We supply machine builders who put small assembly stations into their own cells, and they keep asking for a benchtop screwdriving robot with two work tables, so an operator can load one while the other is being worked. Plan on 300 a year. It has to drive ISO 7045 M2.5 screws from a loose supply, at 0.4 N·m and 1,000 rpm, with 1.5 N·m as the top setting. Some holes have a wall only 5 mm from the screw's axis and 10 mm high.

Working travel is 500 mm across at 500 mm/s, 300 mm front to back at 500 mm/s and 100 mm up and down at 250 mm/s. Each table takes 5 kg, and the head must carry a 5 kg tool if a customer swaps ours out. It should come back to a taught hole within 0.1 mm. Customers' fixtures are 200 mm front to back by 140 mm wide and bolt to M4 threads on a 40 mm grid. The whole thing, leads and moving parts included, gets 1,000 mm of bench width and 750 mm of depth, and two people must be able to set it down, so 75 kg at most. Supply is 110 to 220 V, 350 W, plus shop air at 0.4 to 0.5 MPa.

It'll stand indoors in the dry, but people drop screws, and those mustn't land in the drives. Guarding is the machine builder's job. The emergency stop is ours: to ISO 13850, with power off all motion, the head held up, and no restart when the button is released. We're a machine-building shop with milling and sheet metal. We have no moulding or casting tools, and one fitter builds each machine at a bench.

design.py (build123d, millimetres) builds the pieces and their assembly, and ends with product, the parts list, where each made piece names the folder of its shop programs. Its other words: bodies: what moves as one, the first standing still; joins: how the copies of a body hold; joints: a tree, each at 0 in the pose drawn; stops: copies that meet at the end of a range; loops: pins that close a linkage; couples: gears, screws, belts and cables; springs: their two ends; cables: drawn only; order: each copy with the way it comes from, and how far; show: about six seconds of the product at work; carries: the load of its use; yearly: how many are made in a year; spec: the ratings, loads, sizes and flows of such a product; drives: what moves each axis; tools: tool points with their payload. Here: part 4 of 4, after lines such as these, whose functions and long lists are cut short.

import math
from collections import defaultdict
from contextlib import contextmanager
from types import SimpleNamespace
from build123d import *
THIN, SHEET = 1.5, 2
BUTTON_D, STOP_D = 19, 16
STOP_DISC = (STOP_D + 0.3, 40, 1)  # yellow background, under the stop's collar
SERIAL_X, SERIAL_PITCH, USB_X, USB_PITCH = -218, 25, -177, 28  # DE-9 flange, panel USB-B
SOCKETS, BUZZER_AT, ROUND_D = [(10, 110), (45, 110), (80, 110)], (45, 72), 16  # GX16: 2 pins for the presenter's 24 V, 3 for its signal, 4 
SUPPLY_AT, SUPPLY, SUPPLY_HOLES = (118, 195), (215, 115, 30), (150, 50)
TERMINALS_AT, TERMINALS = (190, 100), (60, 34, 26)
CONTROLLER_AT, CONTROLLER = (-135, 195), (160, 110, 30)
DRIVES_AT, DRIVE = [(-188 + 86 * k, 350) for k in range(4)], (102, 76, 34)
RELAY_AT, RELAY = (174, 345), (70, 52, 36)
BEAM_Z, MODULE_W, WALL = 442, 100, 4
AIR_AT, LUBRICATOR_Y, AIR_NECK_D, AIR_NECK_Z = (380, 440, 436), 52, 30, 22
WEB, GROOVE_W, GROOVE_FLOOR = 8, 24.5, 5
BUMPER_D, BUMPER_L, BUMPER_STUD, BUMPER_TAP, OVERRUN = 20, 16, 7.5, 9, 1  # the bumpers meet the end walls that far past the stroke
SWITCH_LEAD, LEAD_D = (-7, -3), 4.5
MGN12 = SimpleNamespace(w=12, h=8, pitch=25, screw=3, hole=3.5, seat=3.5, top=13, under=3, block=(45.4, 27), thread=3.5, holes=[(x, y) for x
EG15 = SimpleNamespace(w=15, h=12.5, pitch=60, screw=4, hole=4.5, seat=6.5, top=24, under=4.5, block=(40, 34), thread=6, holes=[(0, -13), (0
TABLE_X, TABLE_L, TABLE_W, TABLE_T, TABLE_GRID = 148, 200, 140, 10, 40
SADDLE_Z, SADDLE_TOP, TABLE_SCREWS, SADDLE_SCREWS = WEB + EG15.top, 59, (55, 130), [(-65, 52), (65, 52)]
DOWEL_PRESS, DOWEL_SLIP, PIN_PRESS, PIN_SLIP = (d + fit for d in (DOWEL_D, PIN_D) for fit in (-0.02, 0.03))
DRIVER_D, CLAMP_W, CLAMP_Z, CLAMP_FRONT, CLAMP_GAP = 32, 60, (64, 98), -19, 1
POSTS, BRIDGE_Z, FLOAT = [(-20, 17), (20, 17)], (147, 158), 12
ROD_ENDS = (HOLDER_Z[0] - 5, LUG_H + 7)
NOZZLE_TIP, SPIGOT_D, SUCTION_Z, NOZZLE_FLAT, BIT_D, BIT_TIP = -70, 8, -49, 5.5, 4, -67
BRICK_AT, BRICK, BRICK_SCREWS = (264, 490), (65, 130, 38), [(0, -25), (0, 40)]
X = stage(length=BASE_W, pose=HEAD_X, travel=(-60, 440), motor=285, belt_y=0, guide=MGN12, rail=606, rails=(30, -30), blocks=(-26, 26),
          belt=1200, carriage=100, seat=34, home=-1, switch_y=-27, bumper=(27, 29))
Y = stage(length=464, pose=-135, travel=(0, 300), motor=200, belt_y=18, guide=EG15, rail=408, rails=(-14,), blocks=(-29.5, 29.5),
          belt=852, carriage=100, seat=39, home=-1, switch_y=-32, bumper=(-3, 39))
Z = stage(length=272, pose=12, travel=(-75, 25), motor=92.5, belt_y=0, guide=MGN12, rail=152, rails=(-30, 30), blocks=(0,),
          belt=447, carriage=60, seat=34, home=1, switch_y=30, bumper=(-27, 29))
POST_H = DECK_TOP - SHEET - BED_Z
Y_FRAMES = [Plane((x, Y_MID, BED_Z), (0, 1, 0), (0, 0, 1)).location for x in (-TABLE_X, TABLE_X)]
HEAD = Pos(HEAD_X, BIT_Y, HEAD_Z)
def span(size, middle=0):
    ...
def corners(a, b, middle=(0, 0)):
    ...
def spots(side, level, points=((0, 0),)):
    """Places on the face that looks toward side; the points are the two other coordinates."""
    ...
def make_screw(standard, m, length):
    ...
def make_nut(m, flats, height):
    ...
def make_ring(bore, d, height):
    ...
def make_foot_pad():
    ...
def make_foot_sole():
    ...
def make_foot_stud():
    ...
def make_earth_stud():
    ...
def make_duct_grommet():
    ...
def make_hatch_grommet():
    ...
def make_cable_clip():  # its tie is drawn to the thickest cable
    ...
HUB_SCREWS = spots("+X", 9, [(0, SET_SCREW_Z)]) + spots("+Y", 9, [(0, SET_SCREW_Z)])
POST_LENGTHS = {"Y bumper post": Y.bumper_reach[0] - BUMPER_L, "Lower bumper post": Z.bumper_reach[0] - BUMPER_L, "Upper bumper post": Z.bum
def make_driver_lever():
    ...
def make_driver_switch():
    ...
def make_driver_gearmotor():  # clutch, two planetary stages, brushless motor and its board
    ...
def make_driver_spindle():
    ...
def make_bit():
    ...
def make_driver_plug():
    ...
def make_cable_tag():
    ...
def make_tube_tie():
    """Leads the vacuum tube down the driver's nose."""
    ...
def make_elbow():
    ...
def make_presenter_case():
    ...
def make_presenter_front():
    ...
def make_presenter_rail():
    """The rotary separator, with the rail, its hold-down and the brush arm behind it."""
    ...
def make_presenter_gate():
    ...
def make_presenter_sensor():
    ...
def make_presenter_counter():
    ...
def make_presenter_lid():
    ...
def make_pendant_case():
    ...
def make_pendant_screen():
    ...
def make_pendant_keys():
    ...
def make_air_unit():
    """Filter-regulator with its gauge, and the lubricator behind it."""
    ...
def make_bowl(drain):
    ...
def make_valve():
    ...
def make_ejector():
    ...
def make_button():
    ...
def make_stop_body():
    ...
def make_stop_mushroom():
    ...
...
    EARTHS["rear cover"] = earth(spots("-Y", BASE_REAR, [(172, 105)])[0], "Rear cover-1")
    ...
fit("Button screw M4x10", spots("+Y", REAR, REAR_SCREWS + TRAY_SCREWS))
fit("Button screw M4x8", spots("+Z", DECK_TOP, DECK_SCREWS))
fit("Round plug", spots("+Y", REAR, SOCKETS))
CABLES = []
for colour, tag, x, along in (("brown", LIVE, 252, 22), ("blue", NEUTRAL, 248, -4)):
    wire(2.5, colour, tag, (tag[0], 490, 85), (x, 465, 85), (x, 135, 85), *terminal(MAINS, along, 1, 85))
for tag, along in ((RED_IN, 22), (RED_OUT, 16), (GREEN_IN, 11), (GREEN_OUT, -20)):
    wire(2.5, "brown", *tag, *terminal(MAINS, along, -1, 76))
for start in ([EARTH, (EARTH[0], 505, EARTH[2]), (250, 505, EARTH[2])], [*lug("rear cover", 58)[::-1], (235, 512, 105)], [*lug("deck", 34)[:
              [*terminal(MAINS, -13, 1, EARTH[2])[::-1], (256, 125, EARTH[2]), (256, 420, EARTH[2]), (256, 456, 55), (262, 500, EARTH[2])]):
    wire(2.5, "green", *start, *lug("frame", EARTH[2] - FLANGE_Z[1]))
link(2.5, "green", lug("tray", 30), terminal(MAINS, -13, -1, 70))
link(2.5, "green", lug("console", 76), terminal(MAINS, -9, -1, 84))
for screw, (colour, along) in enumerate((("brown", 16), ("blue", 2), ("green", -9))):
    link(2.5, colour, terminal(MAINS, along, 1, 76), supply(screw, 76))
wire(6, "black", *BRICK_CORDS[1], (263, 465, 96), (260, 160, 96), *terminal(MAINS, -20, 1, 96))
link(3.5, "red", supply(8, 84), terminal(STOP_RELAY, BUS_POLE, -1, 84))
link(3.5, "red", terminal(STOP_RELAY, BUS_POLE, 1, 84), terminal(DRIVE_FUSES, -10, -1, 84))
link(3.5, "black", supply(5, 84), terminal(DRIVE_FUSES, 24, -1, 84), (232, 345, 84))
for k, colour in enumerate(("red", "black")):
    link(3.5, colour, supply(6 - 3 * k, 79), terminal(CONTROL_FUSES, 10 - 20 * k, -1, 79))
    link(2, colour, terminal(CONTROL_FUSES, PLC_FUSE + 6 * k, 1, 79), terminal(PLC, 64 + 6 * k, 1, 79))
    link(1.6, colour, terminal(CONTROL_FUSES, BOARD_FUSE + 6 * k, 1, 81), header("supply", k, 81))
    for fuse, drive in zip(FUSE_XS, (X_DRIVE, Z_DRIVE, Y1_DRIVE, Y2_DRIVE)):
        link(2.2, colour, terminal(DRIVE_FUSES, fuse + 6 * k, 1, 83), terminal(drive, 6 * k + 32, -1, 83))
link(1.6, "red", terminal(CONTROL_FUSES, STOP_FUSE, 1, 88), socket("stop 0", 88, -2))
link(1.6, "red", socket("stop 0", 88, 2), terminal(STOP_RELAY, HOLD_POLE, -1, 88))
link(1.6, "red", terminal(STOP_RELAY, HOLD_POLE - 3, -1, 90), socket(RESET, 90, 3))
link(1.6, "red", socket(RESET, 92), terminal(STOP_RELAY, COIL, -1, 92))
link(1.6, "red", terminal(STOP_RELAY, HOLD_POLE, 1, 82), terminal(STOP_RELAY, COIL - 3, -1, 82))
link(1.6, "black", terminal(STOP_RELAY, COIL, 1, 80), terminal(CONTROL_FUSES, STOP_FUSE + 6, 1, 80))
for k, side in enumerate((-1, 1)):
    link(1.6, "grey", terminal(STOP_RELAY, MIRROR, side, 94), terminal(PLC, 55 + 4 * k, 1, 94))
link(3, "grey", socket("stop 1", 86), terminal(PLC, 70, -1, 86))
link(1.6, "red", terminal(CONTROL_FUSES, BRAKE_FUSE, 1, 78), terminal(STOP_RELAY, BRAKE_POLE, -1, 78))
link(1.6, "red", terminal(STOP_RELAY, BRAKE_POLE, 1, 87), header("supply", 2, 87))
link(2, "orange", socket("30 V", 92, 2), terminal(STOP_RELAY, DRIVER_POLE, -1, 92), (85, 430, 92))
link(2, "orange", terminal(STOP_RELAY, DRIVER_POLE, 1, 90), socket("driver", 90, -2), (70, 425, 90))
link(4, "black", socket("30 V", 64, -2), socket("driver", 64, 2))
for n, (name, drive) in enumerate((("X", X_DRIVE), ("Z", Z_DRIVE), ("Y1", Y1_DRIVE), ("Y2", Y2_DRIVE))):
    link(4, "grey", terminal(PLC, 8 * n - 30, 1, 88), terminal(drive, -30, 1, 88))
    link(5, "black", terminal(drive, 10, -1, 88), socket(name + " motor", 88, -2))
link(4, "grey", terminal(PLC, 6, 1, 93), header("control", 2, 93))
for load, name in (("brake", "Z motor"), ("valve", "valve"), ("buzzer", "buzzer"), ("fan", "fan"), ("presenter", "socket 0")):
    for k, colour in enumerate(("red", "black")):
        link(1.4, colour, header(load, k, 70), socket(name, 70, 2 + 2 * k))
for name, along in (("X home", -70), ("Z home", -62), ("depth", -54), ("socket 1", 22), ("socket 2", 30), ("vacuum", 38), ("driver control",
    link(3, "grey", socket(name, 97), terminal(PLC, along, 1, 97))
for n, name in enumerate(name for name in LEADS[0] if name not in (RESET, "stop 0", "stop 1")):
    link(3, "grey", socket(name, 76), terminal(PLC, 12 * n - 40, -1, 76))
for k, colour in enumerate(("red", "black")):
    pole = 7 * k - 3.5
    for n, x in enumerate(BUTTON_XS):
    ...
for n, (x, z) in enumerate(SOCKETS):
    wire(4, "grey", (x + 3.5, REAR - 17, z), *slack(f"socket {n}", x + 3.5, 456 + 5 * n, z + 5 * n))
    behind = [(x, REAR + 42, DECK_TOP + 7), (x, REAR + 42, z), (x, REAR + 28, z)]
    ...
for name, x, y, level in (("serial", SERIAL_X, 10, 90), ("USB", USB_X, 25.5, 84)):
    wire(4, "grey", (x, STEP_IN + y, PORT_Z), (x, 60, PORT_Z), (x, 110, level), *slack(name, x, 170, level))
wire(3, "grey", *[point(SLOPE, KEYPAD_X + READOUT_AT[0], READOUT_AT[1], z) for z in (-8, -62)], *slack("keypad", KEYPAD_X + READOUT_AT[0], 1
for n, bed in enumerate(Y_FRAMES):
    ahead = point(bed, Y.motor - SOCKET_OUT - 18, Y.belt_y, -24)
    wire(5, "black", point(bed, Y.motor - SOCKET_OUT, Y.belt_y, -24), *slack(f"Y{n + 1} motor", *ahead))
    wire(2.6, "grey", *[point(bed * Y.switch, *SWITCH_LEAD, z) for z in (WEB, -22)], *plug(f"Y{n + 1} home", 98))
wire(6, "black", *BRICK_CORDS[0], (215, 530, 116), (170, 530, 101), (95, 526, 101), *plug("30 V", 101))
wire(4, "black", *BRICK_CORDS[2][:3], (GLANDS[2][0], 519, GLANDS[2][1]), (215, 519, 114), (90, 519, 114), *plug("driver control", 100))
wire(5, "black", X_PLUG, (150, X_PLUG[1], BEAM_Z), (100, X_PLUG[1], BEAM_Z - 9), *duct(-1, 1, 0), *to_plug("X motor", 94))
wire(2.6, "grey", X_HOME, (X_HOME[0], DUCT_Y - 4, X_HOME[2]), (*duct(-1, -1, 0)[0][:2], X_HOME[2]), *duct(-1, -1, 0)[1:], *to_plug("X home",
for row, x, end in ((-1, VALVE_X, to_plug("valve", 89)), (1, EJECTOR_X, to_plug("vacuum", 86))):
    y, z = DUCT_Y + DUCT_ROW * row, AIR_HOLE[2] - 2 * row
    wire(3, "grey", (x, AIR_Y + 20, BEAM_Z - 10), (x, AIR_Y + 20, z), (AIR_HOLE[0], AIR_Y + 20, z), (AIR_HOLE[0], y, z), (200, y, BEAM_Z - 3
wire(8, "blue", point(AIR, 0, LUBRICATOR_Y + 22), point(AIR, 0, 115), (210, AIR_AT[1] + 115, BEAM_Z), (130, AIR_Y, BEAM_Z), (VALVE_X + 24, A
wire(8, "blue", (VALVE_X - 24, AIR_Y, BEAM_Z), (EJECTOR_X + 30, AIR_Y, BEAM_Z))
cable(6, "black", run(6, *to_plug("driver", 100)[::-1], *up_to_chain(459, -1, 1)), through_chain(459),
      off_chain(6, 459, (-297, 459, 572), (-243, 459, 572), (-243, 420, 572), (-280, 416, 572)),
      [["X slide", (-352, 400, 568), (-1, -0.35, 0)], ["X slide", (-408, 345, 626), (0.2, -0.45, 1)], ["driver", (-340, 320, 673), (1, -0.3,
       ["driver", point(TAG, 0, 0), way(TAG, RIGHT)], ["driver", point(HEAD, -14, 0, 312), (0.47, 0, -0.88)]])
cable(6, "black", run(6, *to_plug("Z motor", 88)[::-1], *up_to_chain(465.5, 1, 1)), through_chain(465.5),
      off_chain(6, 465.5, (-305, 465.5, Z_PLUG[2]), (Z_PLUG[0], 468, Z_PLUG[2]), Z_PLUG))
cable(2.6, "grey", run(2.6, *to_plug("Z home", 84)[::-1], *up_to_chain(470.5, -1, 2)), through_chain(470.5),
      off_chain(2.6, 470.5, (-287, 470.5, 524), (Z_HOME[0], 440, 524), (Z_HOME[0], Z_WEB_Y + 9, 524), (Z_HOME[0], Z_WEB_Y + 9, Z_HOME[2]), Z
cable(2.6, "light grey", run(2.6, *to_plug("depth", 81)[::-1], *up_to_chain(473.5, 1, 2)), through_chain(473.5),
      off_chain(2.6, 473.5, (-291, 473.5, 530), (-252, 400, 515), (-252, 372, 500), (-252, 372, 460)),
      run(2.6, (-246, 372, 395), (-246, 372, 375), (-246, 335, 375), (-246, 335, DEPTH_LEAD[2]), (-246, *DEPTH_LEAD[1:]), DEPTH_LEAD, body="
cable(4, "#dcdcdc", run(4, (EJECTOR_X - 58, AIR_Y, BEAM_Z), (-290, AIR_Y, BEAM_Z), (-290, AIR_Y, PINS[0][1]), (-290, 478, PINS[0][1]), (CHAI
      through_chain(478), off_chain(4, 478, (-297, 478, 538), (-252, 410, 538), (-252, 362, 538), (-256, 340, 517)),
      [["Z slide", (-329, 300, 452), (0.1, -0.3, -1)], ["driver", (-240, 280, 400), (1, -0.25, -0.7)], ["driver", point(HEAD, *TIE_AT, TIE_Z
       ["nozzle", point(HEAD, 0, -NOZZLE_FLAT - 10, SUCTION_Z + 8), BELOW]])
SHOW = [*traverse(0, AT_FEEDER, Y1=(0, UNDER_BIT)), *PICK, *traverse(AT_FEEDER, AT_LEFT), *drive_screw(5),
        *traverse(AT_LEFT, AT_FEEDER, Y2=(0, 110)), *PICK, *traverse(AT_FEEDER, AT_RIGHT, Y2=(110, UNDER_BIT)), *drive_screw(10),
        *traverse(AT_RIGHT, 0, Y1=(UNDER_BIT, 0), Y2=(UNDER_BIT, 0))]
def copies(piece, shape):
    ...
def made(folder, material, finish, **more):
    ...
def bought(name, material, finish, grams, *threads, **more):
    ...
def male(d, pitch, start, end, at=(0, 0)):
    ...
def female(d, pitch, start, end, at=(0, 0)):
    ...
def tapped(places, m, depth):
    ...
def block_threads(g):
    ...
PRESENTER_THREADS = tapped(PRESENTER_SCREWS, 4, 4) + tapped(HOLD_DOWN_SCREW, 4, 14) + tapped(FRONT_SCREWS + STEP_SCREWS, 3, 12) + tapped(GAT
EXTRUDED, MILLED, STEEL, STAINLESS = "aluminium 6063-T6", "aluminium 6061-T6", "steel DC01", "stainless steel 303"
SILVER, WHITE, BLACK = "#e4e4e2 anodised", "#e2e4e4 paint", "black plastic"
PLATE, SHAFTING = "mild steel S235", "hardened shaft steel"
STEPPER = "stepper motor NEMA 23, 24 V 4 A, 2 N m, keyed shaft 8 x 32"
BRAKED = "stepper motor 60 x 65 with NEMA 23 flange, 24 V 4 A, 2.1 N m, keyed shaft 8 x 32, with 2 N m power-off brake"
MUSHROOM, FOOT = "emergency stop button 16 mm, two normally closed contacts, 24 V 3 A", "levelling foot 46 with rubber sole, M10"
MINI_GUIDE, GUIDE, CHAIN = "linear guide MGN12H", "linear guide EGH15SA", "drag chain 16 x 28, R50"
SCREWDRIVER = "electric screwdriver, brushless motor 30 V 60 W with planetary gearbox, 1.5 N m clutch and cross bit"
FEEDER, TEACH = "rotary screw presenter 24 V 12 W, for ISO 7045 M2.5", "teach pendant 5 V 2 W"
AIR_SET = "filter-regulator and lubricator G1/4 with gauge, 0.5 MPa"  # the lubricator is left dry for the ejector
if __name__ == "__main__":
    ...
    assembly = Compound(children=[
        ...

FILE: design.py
        *copies("Driver lever", make_driver_lever()),  # Driver lever
        *copies("Driver switch", make_driver_switch()),  # Driver switch
        *copies("Driver gearmotor", make_driver_gearmotor()),  # Driver gearmotor
        *copies("Driver spindle", make_driver_spindle()),  # Driver spindle
        *copies("Driver plug", make_driver_plug()),  # Driver plug
        *copies("Driver supply", make_driver_supply()),  # Driver supply
        *copies("Bit", make_bit()),  # Bit
        *copies("Cable tag", make_cable_tag()),  # Cable tag
        *copies("Tube tie", make_tube_tie()),  # Tube tie
        *copies("Elbow", make_elbow()),  # Elbow
        *copies("Presenter case", make_presenter_case()),  # Presenter case
        *copies("Presenter front", make_presenter_front()),  # Presenter front
        *copies("Presenter rail", make_presenter_rail()),  # Presenter rail
        *copies("Presenter gate", make_presenter_gate()),  # Presenter gate
        *copies("Presenter lid", make_presenter_lid()),  # Presenter lid
        *copies("Presenter counter", make_presenter_counter()),  # Presenter counter
        *copies("Presenter emitter", make_presenter_sensor()),  # Presenter emitter
        *copies("Presenter receiver", make_presenter_sensor()),  # Presenter receiver
        *copies("Pendant case", make_pendant_case()),  # Pendant case
        *copies("Pendant screen", make_pendant_screen()),  # Pendant screen
        *copies("Pendant keys", make_pendant_keys()),  # Pendant keys
        *copies("Air unit", make_air_unit()),  # Air unit
        *copies("Filter bowl", make_bowl(True)),  # Filter bowl
        *copies("Oil bowl", make_bowl(False)),  # Oil bowl
        *copies("Regulator nut", make_ring(AIR_NECK_D, 38, 7)),  # Regulator nut
        *copies("Valve", make_valve()),  # Valve
        *copies("Ejector", make_ejector()),  # Ejector
        *copies("Foot pad", make_foot_pad()),  # Foot pad
        *copies("Foot sole", make_foot_sole()),  # Foot sole
        *copies("Foot stud", make_foot_stud()),  # Foot stud
        *copies("Button", make_button()),  # Button
        *copies("Stop body", make_stop_body()),  # Stop body
        *copies("Stop mushroom", make_stop_mushroom()),  # Stop mushroom
        *copies("Stop disc", make_ring(*STOP_DISC)),  # Stop disc
        *copies("Panel nut M19", make_nut(BUTTON_D, 22, 3)),  # Panel nut M19
        *copies("Panel nut M16", make_nut(ROUND_D, 19, 3)),  # Panel nut M16
        *copies("Rocker frame", make_rocker_frame()),  # Rocker frame
        *copies("Green rocker", make_rocker()),  # Green rocker
        *copies("Red rocker", make_rocker()),  # Red rocker
        *copies("Keypad", make_keypad()),  # Keypad
        *copies("Readout", make_readout()),  # Readout
        *copies("Serial socket", make_serial_socket()),  # Serial socket
        *copies("USB socket", make_usb_socket()),  # USB socket
        *copies("Mains inlet", make_inlet()),  # Mains inlet
        *copies("Round socket", make_round_socket()),  # Round socket
        *copies("Round plug", make_round_plug()),  # Round plug
        *copies("Buzzer", make_buzzer()),  # Buzzer
        *copies("Fan", make_fan()),  # Fan
        *copies("Lead grommet", make_ring(2.7, LEAD_D + 0.2, WEB)),  # Lead grommet
        *copies("Beam grommet", make_ring(8, 11.2, WALL)),  # Beam grommet
        *copies("Duct grommet", make_duct_grommet()),  # Duct grommet
        *copies("Hatch grommet", make_hatch_grommet()),  # Hatch grommet
        *copies("Cable clip", make_cable_clip()),  # Cable clip
        *copies("Earth stud", make_earth_stud()),  # Earth stud
        *copies("Mains terminals", make_tray_unit(TERMINALS, 0)),  # Mains terminals
        *copies("Power supply", make_power_supply()),  # Power supply
        *copies("Motion controller", make_tray_unit(CONTROLLER, 0)),  # Motion controller
        *copies("Stepper drive", make_tray_unit(DRIVE, 7)),  # Stepper drive
        *copies("Stop relay", make_tray_unit(RELAY, 0)),  # Stop relay
        *copies("Fuse block", make_fuse_block()),  # Fuse block
        *copies("Socket strip", make_socket_strip()),  # Socket strip
        *copies("Harness plug", make_harness_plug()),  # Harness plug
        *copies("Tag sleeve", make_tag_sleeve()),  # Tag sleeve
        *copies("Earth lug", make_earth_lug()),  # Earth lug
        *copies("Button screw M3x10", make_screw("ISO7380", 3, 10)),  # Button screw M3x10
        *copies("Button screw M3x5", make_screw("ISO7380", 3, 5)),  # Button screw M3x5
        *copies("Button screw M3x6", make_screw("ISO7380", 3, 6)),  # Button screw M3x6
        *copies("Button screw M3x8", make_screw("ISO7380", 3, 8)),  # Button screw M3x8
        *copies("Button screw M4x10", make_screw("ISO7380", 4, 10)),  # Button screw M4x10
        *copies("Button screw M4x25", make_screw("ISO7380", 4, 25)),  # Button screw M4x25
        *copies("Button screw M4x6", make_screw("ISO7380", 4, 6)),  # Button screw M4x6
        *copies("Button screw M4x8", make_screw("ISO7380", 4, 8)),  # Button screw M4x8
        *copies("Cap screw M3x10", make_screw("ISO4762", 3, 10)),  # Cap screw M3x10
        *copies("Cap screw M3x16", make_screw("ISO4762", 3, 16)),  # Cap screw M3x16
        *copies("Cap screw M3x8", make_screw("ISO4762", 3, 8)),  # Cap screw M3x8
        *copies("Cap screw M4x12", make_screw("ISO4762", 4, 12)),  # Cap screw M4x12
        *copies("Cap screw M4x16", make_screw("ISO4762", 4, 16)),  # Cap screw M4x16
        *copies("Cap screw M4x20", make_screw("ISO4762", 4, 20)),  # Cap screw M4x20
        *copies("Cap screw M4x30", make_screw("ISO4762", 4, 30)),  # Cap screw M4x30
        *copies("Cap screw M4x8", make_screw("ISO4762", 4, 8)),  # Cap screw M4x8
        *copies("Cap screw M5x16", make_screw("ISO4762", 5, 16)),  # Cap screw M5x16
        *copies("Cap screw M5x20", make_screw("ISO4762", 5, 20)),  # Cap screw M5x20
        *copies("Cap screw M6x25", make_screw("ISO4762", 6, 25)),  # Cap screw M6x25
        *copies("Cap screw M6x35", make_screw("ISO4762", 6, 35)),  # Cap screw M6x35
        *copies("Flat screw M3x10", make_screw("ISO10642", 3, 10)),  # Flat screw M3x10
        *copies("Flat screw M3x16", make_screw("ISO10642", 3, 16)),  # Flat screw M3x16
        *copies("Flat screw M4x8", make_screw("ISO10642", 4, 8)),  # Flat screw M4x8
        *copies("Set screw M3x5", make_screw("ISO4026", 3, 5)),  # Set screw M3x5
    ])

product = {
    "name": "Benchtop twin-table screwdriving robot",
    "yearly": 300,
    "pieces": {
        "Right side": made("right_side", EXTRUDED, SILVER),
        "Left side": made("left_side", EXTRUDED, SILVER),
        "Y bed": made("y_bed", EXTRUDED, SILVER),
        "Y cover": made("y_cover", EXTRUDED, SILVER),
        "Left upright": made("left_upright", EXTRUDED, SILVER),
        "Right upright": made("right_upright", EXTRUDED, SILVER),
        "Beam": made("beam", EXTRUDED, SILVER),
        "X cover": made("x_cover", EXTRUDED, SILVER),
        "Z body": made("z_body", EXTRUDED, SILVER),
        "Z cover": made("z_cover", EXTRUDED, SILVER),
        "Hood": made("hood", EXTRUDED, SILVER),
        "Cross bar": made("cross_bar", MILLED, SILVER),
        "Y end plate": made("y_end_plate", MILLED, SILVER),
        "Saddle": made("saddle", MILLED, SILVER),
        "Table": made("table", MILLED, SILVER),
        "X carriage": made("x_carriage", MILLED, SILVER),
        "Z top cap": made("z_top_cap", MILLED, SILVER),
        "Z bottom cap": made("z_bottom_cap", MILLED, SILVER),
        "Z carriage": made("z_carriage", MILLED, SILVER),
        "Z plate": made("z_plate", MILLED, SILVER),
        "Spring bridge": made("spring_bridge", MILLED, SILVER),
        "Driver mount": made("driver_mount", MILLED, SILVER, threads=[female(4, 0.7, CLAMP_Z[1], CLAMP_Z[1] - 9, at) for at in POSTS]),
        "Clamp cap": made("clamp_cap", MILLED, SILVER),
        "Nozzle holder": made("nozzle_holder", MILLED, SILVER),
        "Belt anchor": made("belt_anchor", MILLED, SILVER),
        "Belt jaw": made("belt_jaw", MILLED, SILVER),
        "Idler slide": made("idler_slide", MILLED, SILVER),
        "Shaft steady": made("shaft_steady", MILLED, SILVER),
        "Console": made("console", STEEL, WHITE),
        "Console cheek": made("console_cheek", STEEL, WHITE),
        "Rear cover": made("rear_cover", STEEL, WHITE),
        "Motor guard": made("motor_guard", STEEL, WHITE),
        "Air bracket": made("air_bracket", PLATE, "black paint"),
        "Pendant holder": made("pendant_holder", PLATE, "#555a63 paint"),
        "Pendant arm": made("pendant_arm", PLATE, "#555a63 paint"),
        "Presenter bracket": made("presenter_bracket", STEEL, WHITE),
        "Presenter fence": made("presenter_fence", "stainless steel 304", "stainless steel"),
        "Chain bracket": made("chain_bracket", PLATE, "zinc steel"),
        "Home flag": made("home_flag", STEEL, "zinc steel"),
        "Tray": made("tray", "galvanised steel DX51D", "zinc steel"),
        "Deck": made("deck", "stainless steel 304", "stainless steel"),
        "Upright cap": made("upright_cap", "aluminium 5052-H32", SILVER),
        "Hood floor": made("hood_floor", "aluminium 5052-H32", SILVER),
        "Idler axle": made("idler_axle", STAINLESS, "stainless steel"),
        "Float post": made("float_post", STAINLESS, "stainless steel", threads=[male(4, 0.7, -1.5, -7), male(4, 0.7, 67, 58)]),
        "Nozzle rod": made("nozzle_rod", SHAFTING, "steel", threads=[male(3, 0.5, end, end - math.copysign(5.5, end)) for end in ROD_ENDS]),
        "Rod cap": made("rod_cap", STAINLESS, "stainless steel", threads=[female(3, 0.5, 0, 8)]),
        "Nozzle": made("nozzle", "brass C360", "brass"),
        "Float spring": made("float_spring", "stainless steel 304", "stainless steel"),
        "Nozzle spring": made("nozzle_spring", "stainless steel 304", "stainless steel"),
        "Interface board": made("interface_board", "FR4", "green plastic"),
        "Motor": bought(STEPPER, "steel", "black paint", 880),
        "Brake motor rotor": bought(BRAKED, "steel", "steel", 200),
        "Brake motor": bought(BRAKED, "steel", "black paint", 1350),
        "Motor rotor": bought(STEPPER, "steel", "steel", 170),
        "Pulley": bought("timing pulley HTD 3M, 20 teeth, bore 8 with keyway", "aluminium", "aluminium", 14, *tapped(HUB_SCREWS, 3, 5)),
        "Idler": bought("timing idler pulley HTD 3M, 20 teeth, bore 13 for two ball bearings", "aluminium", "aluminium", 7),
        "X belt": bought(f"timing belt HTD {X.belt}-3M, 15 wide", "rubber", "black rubber", 45),
        "Y belt": bought(f"timing belt HTD {Y.belt}-3M, 15 wide", "rubber", "black rubber", 32),
        "Z belt": bought(f"timing belt HTD {Z.belt}-3M, 15 wide", "rubber", "black rubber", 17),
        "X rail": bought(MINI_GUIDE, "steel", "steel", 391),
        "Short rail": bought(MINI_GUIDE, "steel", "steel", 99),
        "Y rail": bought(GUIDE, "steel", "steel", 512),
        "Guide block": bought(MINI_GUIDE, "steel", "steel", 54, *block_threads(MGN12)),
        "Y block": bought(GUIDE, "steel", "steel", 90, *block_threads(EG15)),
        "Bumper": bought("bumper 20 x 16, polyurethane 90 Shore A on a steel plate with M5 stud", "TPU", BLACK, 11, male(5, 0.8, 0, -BUMPER_STUD)),
        "Tall bumper": bought("bumper 20 x 19, polyurethane 90 Shore A on a steel plate with M5 stud", "TPU", BLACK, 12, male(5, 0.8, 0, -BUMPER_STUD)),
        **{name: bought(f"hexagon spacer M5 x {length:g}, male and female", "steel", "blackened steel", round(0.43 * length),
                        male(5, 0.8, 0, -BUMPER_STUD), female(5, 0.8, length, length - BUMPER_TAP)) for name, length in POST_LENGTHS.items()},
        "Bearing spacer": bought("spacer sleeve 6.1 x 8 x 8", "steel", "steel", 1),
        "Home switch": bought("slotted optical sensor 24 V", "PBT-GF30", BLACK, 3),
        "Depth switch": bought("inductive sensor 24 V, 1.5 mm range on aluminium", "PBT-GF30", BLACK, 4),
        "Bearing inner ring": {"bought": "BEARING 686"},
        "Bearing outer ring": {"bought": "BEARING 686"},
        "E clip": {"bought": "DIN6799 4"},
        "Steady inner ring": {"bought": "BEARING 688"},
        "Steady outer ring": {"bought": "BEARING 688"},
        "Dowel": {"bought": "ISO2338 5x16"},
        "Anchor pin": {"bought": "ISO2338 3x10"},
        "Deck post": bought("hexagon spacer M4 x 24, male and female", "steel", "zinc steel", 10, male(4, 0.7, 0, -8), female(4, 0.7, POST_H, POST_H - 10)),
        "Standoff": {"bought": "STANDOFF M3x10"},
        "Lock nut M4": {"bought": "ISO10511 M4"},
        "Lock nut M3": {"bought": "ISO10511 M3"},
        "Washer M4": {"bought": "ISO7089 M4"},
        "Clinch nut M4": {"bought": "CLINCH M4"},
        "Gland": {"bought": "GLAND M12"},
        "Gland nut": {"bought": "ISO4035 M12x1.5"},
        "Thin nut M10": {"bought": "ISO4035 M10"},
        "Bush": bought("sintered bronze bush 5 x 8 x 8", "sintered bronze", "bronze", 2),
        "Chain link": bought(CHAIN, "PA6", "#2e2c30 plastic", 7),
        "Chain foot": bought(CHAIN, "PA6", "#2e2c30 plastic", 50),
        "Chain head": bought(CHAIN, "PA6", "#2e2c30 plastic", 7),
        "Driver shell": bought(SCREWDRIVER, "ABS", "#f58232 plastic", 50),
        "Driver nose": bought(SCREWDRIVER, "ABS", BLACK, 14),
        "Driver lever": bought(SCREWDRIVER, "ABS", BLACK, 3),
        "Driver switch": bought(SCREWDRIVER, "ABS", "red plastic", 1),
        "Driver gearmotor": bought(SCREWDRIVER, "steel", "steel", 280),
        "Driver spindle": bought(SCREWDRIVER, "steel", "steel", 60),
        "Driver plug": bought(SCREWDRIVER, "PVC", BLACK, 20),
        "Driver supply": bought("screwdriver power supply 100-240 V to 30 V 60 W", "ABS V0", BLACK, 380, *[female(4, 0.7, 0, 10, at) for at in BRICK_SCREWS]),
        "Bit": bought(SCREWDRIVER, "steel", "steel", 8),
        "Cable tag": bought("cable marker tie", "PA6", "#4db4ea plastic", 1),
        "Tube tie": bought("cable tie 2.5 with a second loop", "PA6", "#b9cddd plastic", 0.3),
        "Elbow": bought("push-in elbow M3 for 4 mm tube", "PBT-GF30", BLACK, 4, male(3, 0.5, 0, -3)),
        "Presenter case": bought(FEEDER, "steel", "#26252b paint", 2900, *PRESENTER_THREADS),
        "Presenter front": bought(FEEDER, "steel", "#f4f4f6 paint", 190),
        "Presenter rail": bought(FEEDER, "stainless steel 304", "stainless steel", 120),
        "Presenter gate": bought(FEEDER, "stainless steel 304", "stainless steel", 20),
        "Presenter lid": bought(FEEDER, "PC", "dark grey plastic", 50),
        "Presenter counter": bought(FEEDER, "PC", "#7b93ad plastic", 5),
        "Presenter emitter": bought(FEEDER, "ABS", BLACK, 4),
        "Presenter receiver": bought(FEEDER, "ABS", BLACK, 4),
        "Pendant case": bought(TEACH, "ABS", "#555a63 plastic", 420),
        "Pendant screen": bought(TEACH, "glass", "#1c1a1c plastic", 20),
        "Pendant keys": bought(TEACH, "PC", "#b9cddd plastic", 19),
        "Air unit": bought(AIR_SET, "aluminium A380", "black paint", 480, male(AIR_NECK_D, 1.5, AIR_NECK_Z, 32)),
        "Filter bowl": bought(AIR_SET, "PC", "clear", 18),
        "Oil bowl": bought(AIR_SET, "PC", "clear", 15),
        "Regulator nut": bought("panel ring nut M30 x 1.5", "acetal (POM)", "#e8481c plastic", 4, female(AIR_NECK_D, 1.5, 0, 7)),
        "Valve": bought("3/2 solenoid valve 24 V 3 W, 8 mm fittings", "aluminium", "aluminium", 130),
        "Ejector": bought("vacuum ejector with filter, silencer and vacuum switch 24 V", "PBT-GF30", "grey plastic", 110),
        "Foot pad": bought(FOOT, "PA6", BLACK, 35),
        "Foot sole": bought(FOOT, "rubber NBR", "black rubber", 6),
        "Foot stud": bought(FOOT, "steel", "zinc steel", 30, male(10, 1.5, 23, 56)),
        "Button": bought("metal push button 19 mm, 24 V 2 A", "stainless steel 304", "stainless steel", 18, male(BUTTON_D, 1, 0, -12)),
        "Stop body": bought(MUSHROOM, "aluminium", "aluminium", 14, male(STOP_D, 1, 0, -12)),
        "Stop mushroom": bought(MUSHROOM, "PC", "#b3121f plastic", 8),
        "Stop disc": bought("yellow disc 40 x 1 for a 16 mm emergency stop button", "PC", "#f5c400 plastic", 1),
        "Panel nut M19": bought("panel nut M19 x 1", "brass", "nickel", 3, female(BUTTON_D, 1, 0, 3)),
        "Panel nut M16": bought("panel nut M16 x 1", "brass", "nickel", 3, female(ROUND_D, 1, 0, 3)),
        "Rocker frame": bought("rocker switch KCD4, 250 V 16 A", "PA6 V0", BLACK, 12),
        "Green rocker": bought("rocker switch KCD4, 250 V 16 A", "PC", "#0f8a6c plastic", 2),
        "Red rocker": bought("rocker switch KCD4, 250 V 16 A", "PC", "#e01818 plastic", 2),
        "Keypad": bought("membrane keypad with four-digit display 5 V", "PC", "#a9cbe6 plastic", 5),
        "Readout": bought("membrane keypad with four-digit display 5 V", "PC", "#463a3e plastic", 5),
        "Serial socket": bought("DE-9 panel socket with M3 inserts", "PBT-GF30", "#4a86c0 plastic", 7, *[female(3, 0.5, -THIN, -THIN - 5, (x, 0)) for x in span(SERIAL_PITCH)]),
        "USB socket": bought("USB-B panel socket", "PVC", BLACK, 10, *[female(3, 0.5, -THIN, -THIN - 7, (x, 0)) for x in span(USB_PITCH)]),
        "Mains inlet": bought("IEC C14 inlet with 6.3 A fuse and filter, 250 V 10 A", "PA6 V0", BLACK, 55),
        "Round socket": bought("GX16 panel socket, one each of 2, 3 and 4 pins", "zinc", "nickel", 10, male(ROUND_D, 1, 0, -12), male(ROUND_D, 1, 2, 8)),
        "Round plug": bought("GX16 cable plug, one each of 2, 3 and 4 pins", "zinc", "nickel", 16, female(ROUND_D, 1, 2, 9)),
        "Buzzer": bought("panel buzzer 24 V 0.5 W", "ABS", "#7a1420 plastic", 10, male(ROUND_D, 1, 0, -24)),
        "Fan": bought("fan 60 x 15, 24 V 2 W", "PBT-GF30", BLACK, 40),
        "Lead grommet": bought("rubber sleeve grommet 2.6 for a 4.5 mm hole", "rubber", "black rubber", 0.1),
        "Beam grommet": bought("rubber sleeve grommet 8 for an 11 mm hole", "rubber", "black rubber", 0.3),
        "Duct grommet": bought("six-way rubber cable grommet 16 x 36", "rubber", "black rubber", 3),
        "Hatch grommet": bought("rubber edge grommet 44 x 25", "rubber", "black rubber", 1),
        "Cable clip": bought("cable tie on a stand-off with M3 stud", "PA6", BLACK, 1, male(3, 0.5, 0, -5)),
        "Earth stud": bought("earth weld stud M4 x 10", "stainless steel 304", "stainless steel", 1, male(4, 0.7, 10, 1)),
        "Mains terminals": bought("covered plug-in terminal block 250 V 15 A", "PA6 V0", "grey plastic", 50),
        "Power supply": bought("switching power supply 110-220 V to 24 V 350 W", "aluminium", "aluminium", 760, *tapped(spots("-Z", 0, corners(*SUPPLY_HOLES)), 4, 5.5)),
        "Motion controller": bought("four-axis motion controller 24 V 8 W", "steel", "dark grey paint", 600),
        "Stepper drive": bought("stepper drive 24 V 4.2 A", "aluminium", "black paint", 280),
        "Stop relay": bought("power relay, four poles 25 A at 30 V DC and a mirror contact, 24 V 4 W coil with suppressor", "PBT-GF30 V0", BLACK, 240),
        "Fuse block": bought("blade fuse block 32 V, four ways with fuses and 0 V bar", "PA6 V0", BLACK, 80),
        "Socket strip": bought("strip of 19 keyed six-pin sockets with terminals, 9 A", "PA6 V0", "green plastic", 110),
        "Harness plug": bought("keyed six-pin crimp plug, 9 A", "PA6 V0", "white plastic", 3),
        "Tag sleeve": bought("fully insulated push-on receptacle, 250 V 10 A", "PA6 V0", "white plastic", 1),
        "Earth lug": bought("earth ring terminal M4", "copper", "tin", 1),
        "Button screw M3x10": {"bought": "ISO7380 M3x10", "finish": "zinc steel"},
        "Button screw M3x5": {"bought": "ISO7380 M3x5", "finish": "zinc steel"},
        "Button screw M3x6": {"bought": "ISO7380 M3x6", "finish": "zinc steel"},
        "Button screw M3x8": {"bought": "ISO7380 M3x8", "finish": "zinc steel"},
        "Button screw M4x10": {"bought": "ISO7380 M4x10", "finish": "zinc steel"},
        "Button screw M4x25": {"bought": "ISO7380 M4x25", "finish": "zinc steel"},
        "Button screw M4x6": {"bought": "ISO7380 M4x6", "finish": "zinc steel"},
        "Button screw M4x8": {"bought": "ISO7380 M4x8", "finish": "zinc steel"},
        "Cap screw M3x10": {"bought": "ISO4762 M3x10", "finish": "zinc steel"},
        "Cap screw M3x16": {"bought": "ISO4762 M3x16", "finish": "zinc steel"},
        "Cap screw M3x8": {"bought": "ISO4762 M3x8", "finish": "zinc steel"},
        "Cap screw M4x12": {"bought": "ISO4762 M4x12", "finish": "zinc steel"},
        "Cap screw M4x16": {"bought": "ISO4762 M4x16", "finish": "zinc steel"},
        "Cap screw M4x20": {"bought": "ISO4762 M4x20", "finish": "zinc steel"},
        "Cap screw M4x30": {"bought": "ISO4762 M4x30", "finish": "zinc steel"},
        "Cap screw M4x8": {"bought": "ISO4762 M4x8", "finish": "zinc steel"},
        "Cap screw M5x16": {"bought": "ISO4762 M5x16", "finish": "blackened steel"},
        "Cap screw M5x20": {"bought": "ISO4762 M5x20", "finish": "zinc steel"},
        "Cap screw M6x25": {"bought": "ISO4762 M6x25", "finish": "zinc steel"},
        "Cap screw M6x35": {"bought": "ISO4762 M6x35", "finish": "zinc steel"},
        "Flat screw M3x10": {"bought": "ISO10642 M3x10", "finish": "zinc steel"},
        "Flat screw M3x16": {"bought": "ISO10642 M3x16", "finish": "zinc steel"},
        "Flat screw M4x8": {"bought": "ISO10642 M4x8", "finish": "zinc steel"},
        "Set screw M3x5": {"bought": "ISO4026 M3x5", "finish": "blackened steel"},
    },
    "bodies": BODIES,
    "joins": JOINS,
    "joints": JOINTS,
    "stops": STOPS,
    "loops": [{"between": [LINK_BODIES[0], "frame"], "at": point(LINK_PLACES[0], 0, 0), "axis": BEHIND}],
    "couples": COUPLES,
    "springs": SPRINGS,
    "drives": DRIVES,
    "tools": [{"on": "Driver mount-1", "at": point(HEAD, 0, 0, NOZZLE_TIP), "payload_kg": 5},
              *[{"on": f"Table-{k + 1}", "at": point(bed, Y.pose, 0, SADDLE_TOP + TABLE_T), "payload_kg": 5} for k, bed in enumerate(Y_FRAMES)]],

    # Mains, 110 to 220 V, 4 A: inlet with a 6.3 A fuse, plug-in terminals, red rocker, 24 V supply; on through the green rocker to the screwdriver's supply.
    # Earth: from the inlet to the frame's lug; from there to deck, rear cover and the terminals; from these to tray, console and 24 V supply.
    # 24 V, 14.6 A, in 2.5 mm2 as far as the two fuse blocks. Control block, always live: controller with pendant 0.5 A (fuse 2 A, 0.5 mm2);
    # interface board 0.25 A and stop circuit 0.2 A (fuses 1 A, 0.25 mm2 or more). From there through the relay: Z brake and presenter 0.8 A (fuse 2 A, 0.25 mm2 or more). Drive block, behind the relay: four drives of 3 A (fuses 5 A, 0.75 mm2).
    # 30 V, 2 A, from the screwdriver's supply: through the relay to the screwdriver, by the left upright and the chain. Start and clutch signals: controller.
    # X, Z, Y1 and Y2 motors: a 4.2 A drive each; X by the left upright, Z by that and the chain. Step and direction come from the controller.
    # Presenter's 24 V: relay, interface board and the 2-pin socket; a diode on the board keeps its capacitors off the brake's coil, and the controller switches it on after a new start.
    # Z brake: relay, interface board, the Z motor's plug and a pair in its cable. Valve (right upright), buzzer and fan: interface board.
    # Four home switches, depth switch, vacuum switch, four buttons, keypad, ports, presenter, pendant, the stop and the relay's mirror contact: inputs of the controller.
    # Stop button, first contact: drops the relay, whose poles cut the drives, the screwdriver's 30 V, the 24 V of brake and presenter, and its own holding path.
    # The board clamps the brake's coil at 37 V, so the brake grips in about 20 ms. Releasing the stop starts nothing: only the reset button, at its right, pulls the relay in.
    # Second contact: the controller ends its program and its steps. It asks for homing and a new start, and refuses both if the mirror contact has not closed.
    "cables": CABLES,
    "order": STEPS[0],
    "show": SHOW,
    "carries": [{"on": ["Table-1"], "newtons": 50}, {"on": ["Table-2"], "newtons": 50}],
    "spec": {"grams": 65000, "size": [None, 600, 720], "volts": 220, "watts": 350,
             "flows": [{"of": "air", "bar": 0.6, "in": point(HEAD, 0, 0, NOZZLE_TIP + 1), "out": point(HEAD, 0, -NOZZLE_FLAT - 10, SUCTION_Z + 10), "bore": 0.8}]},
}
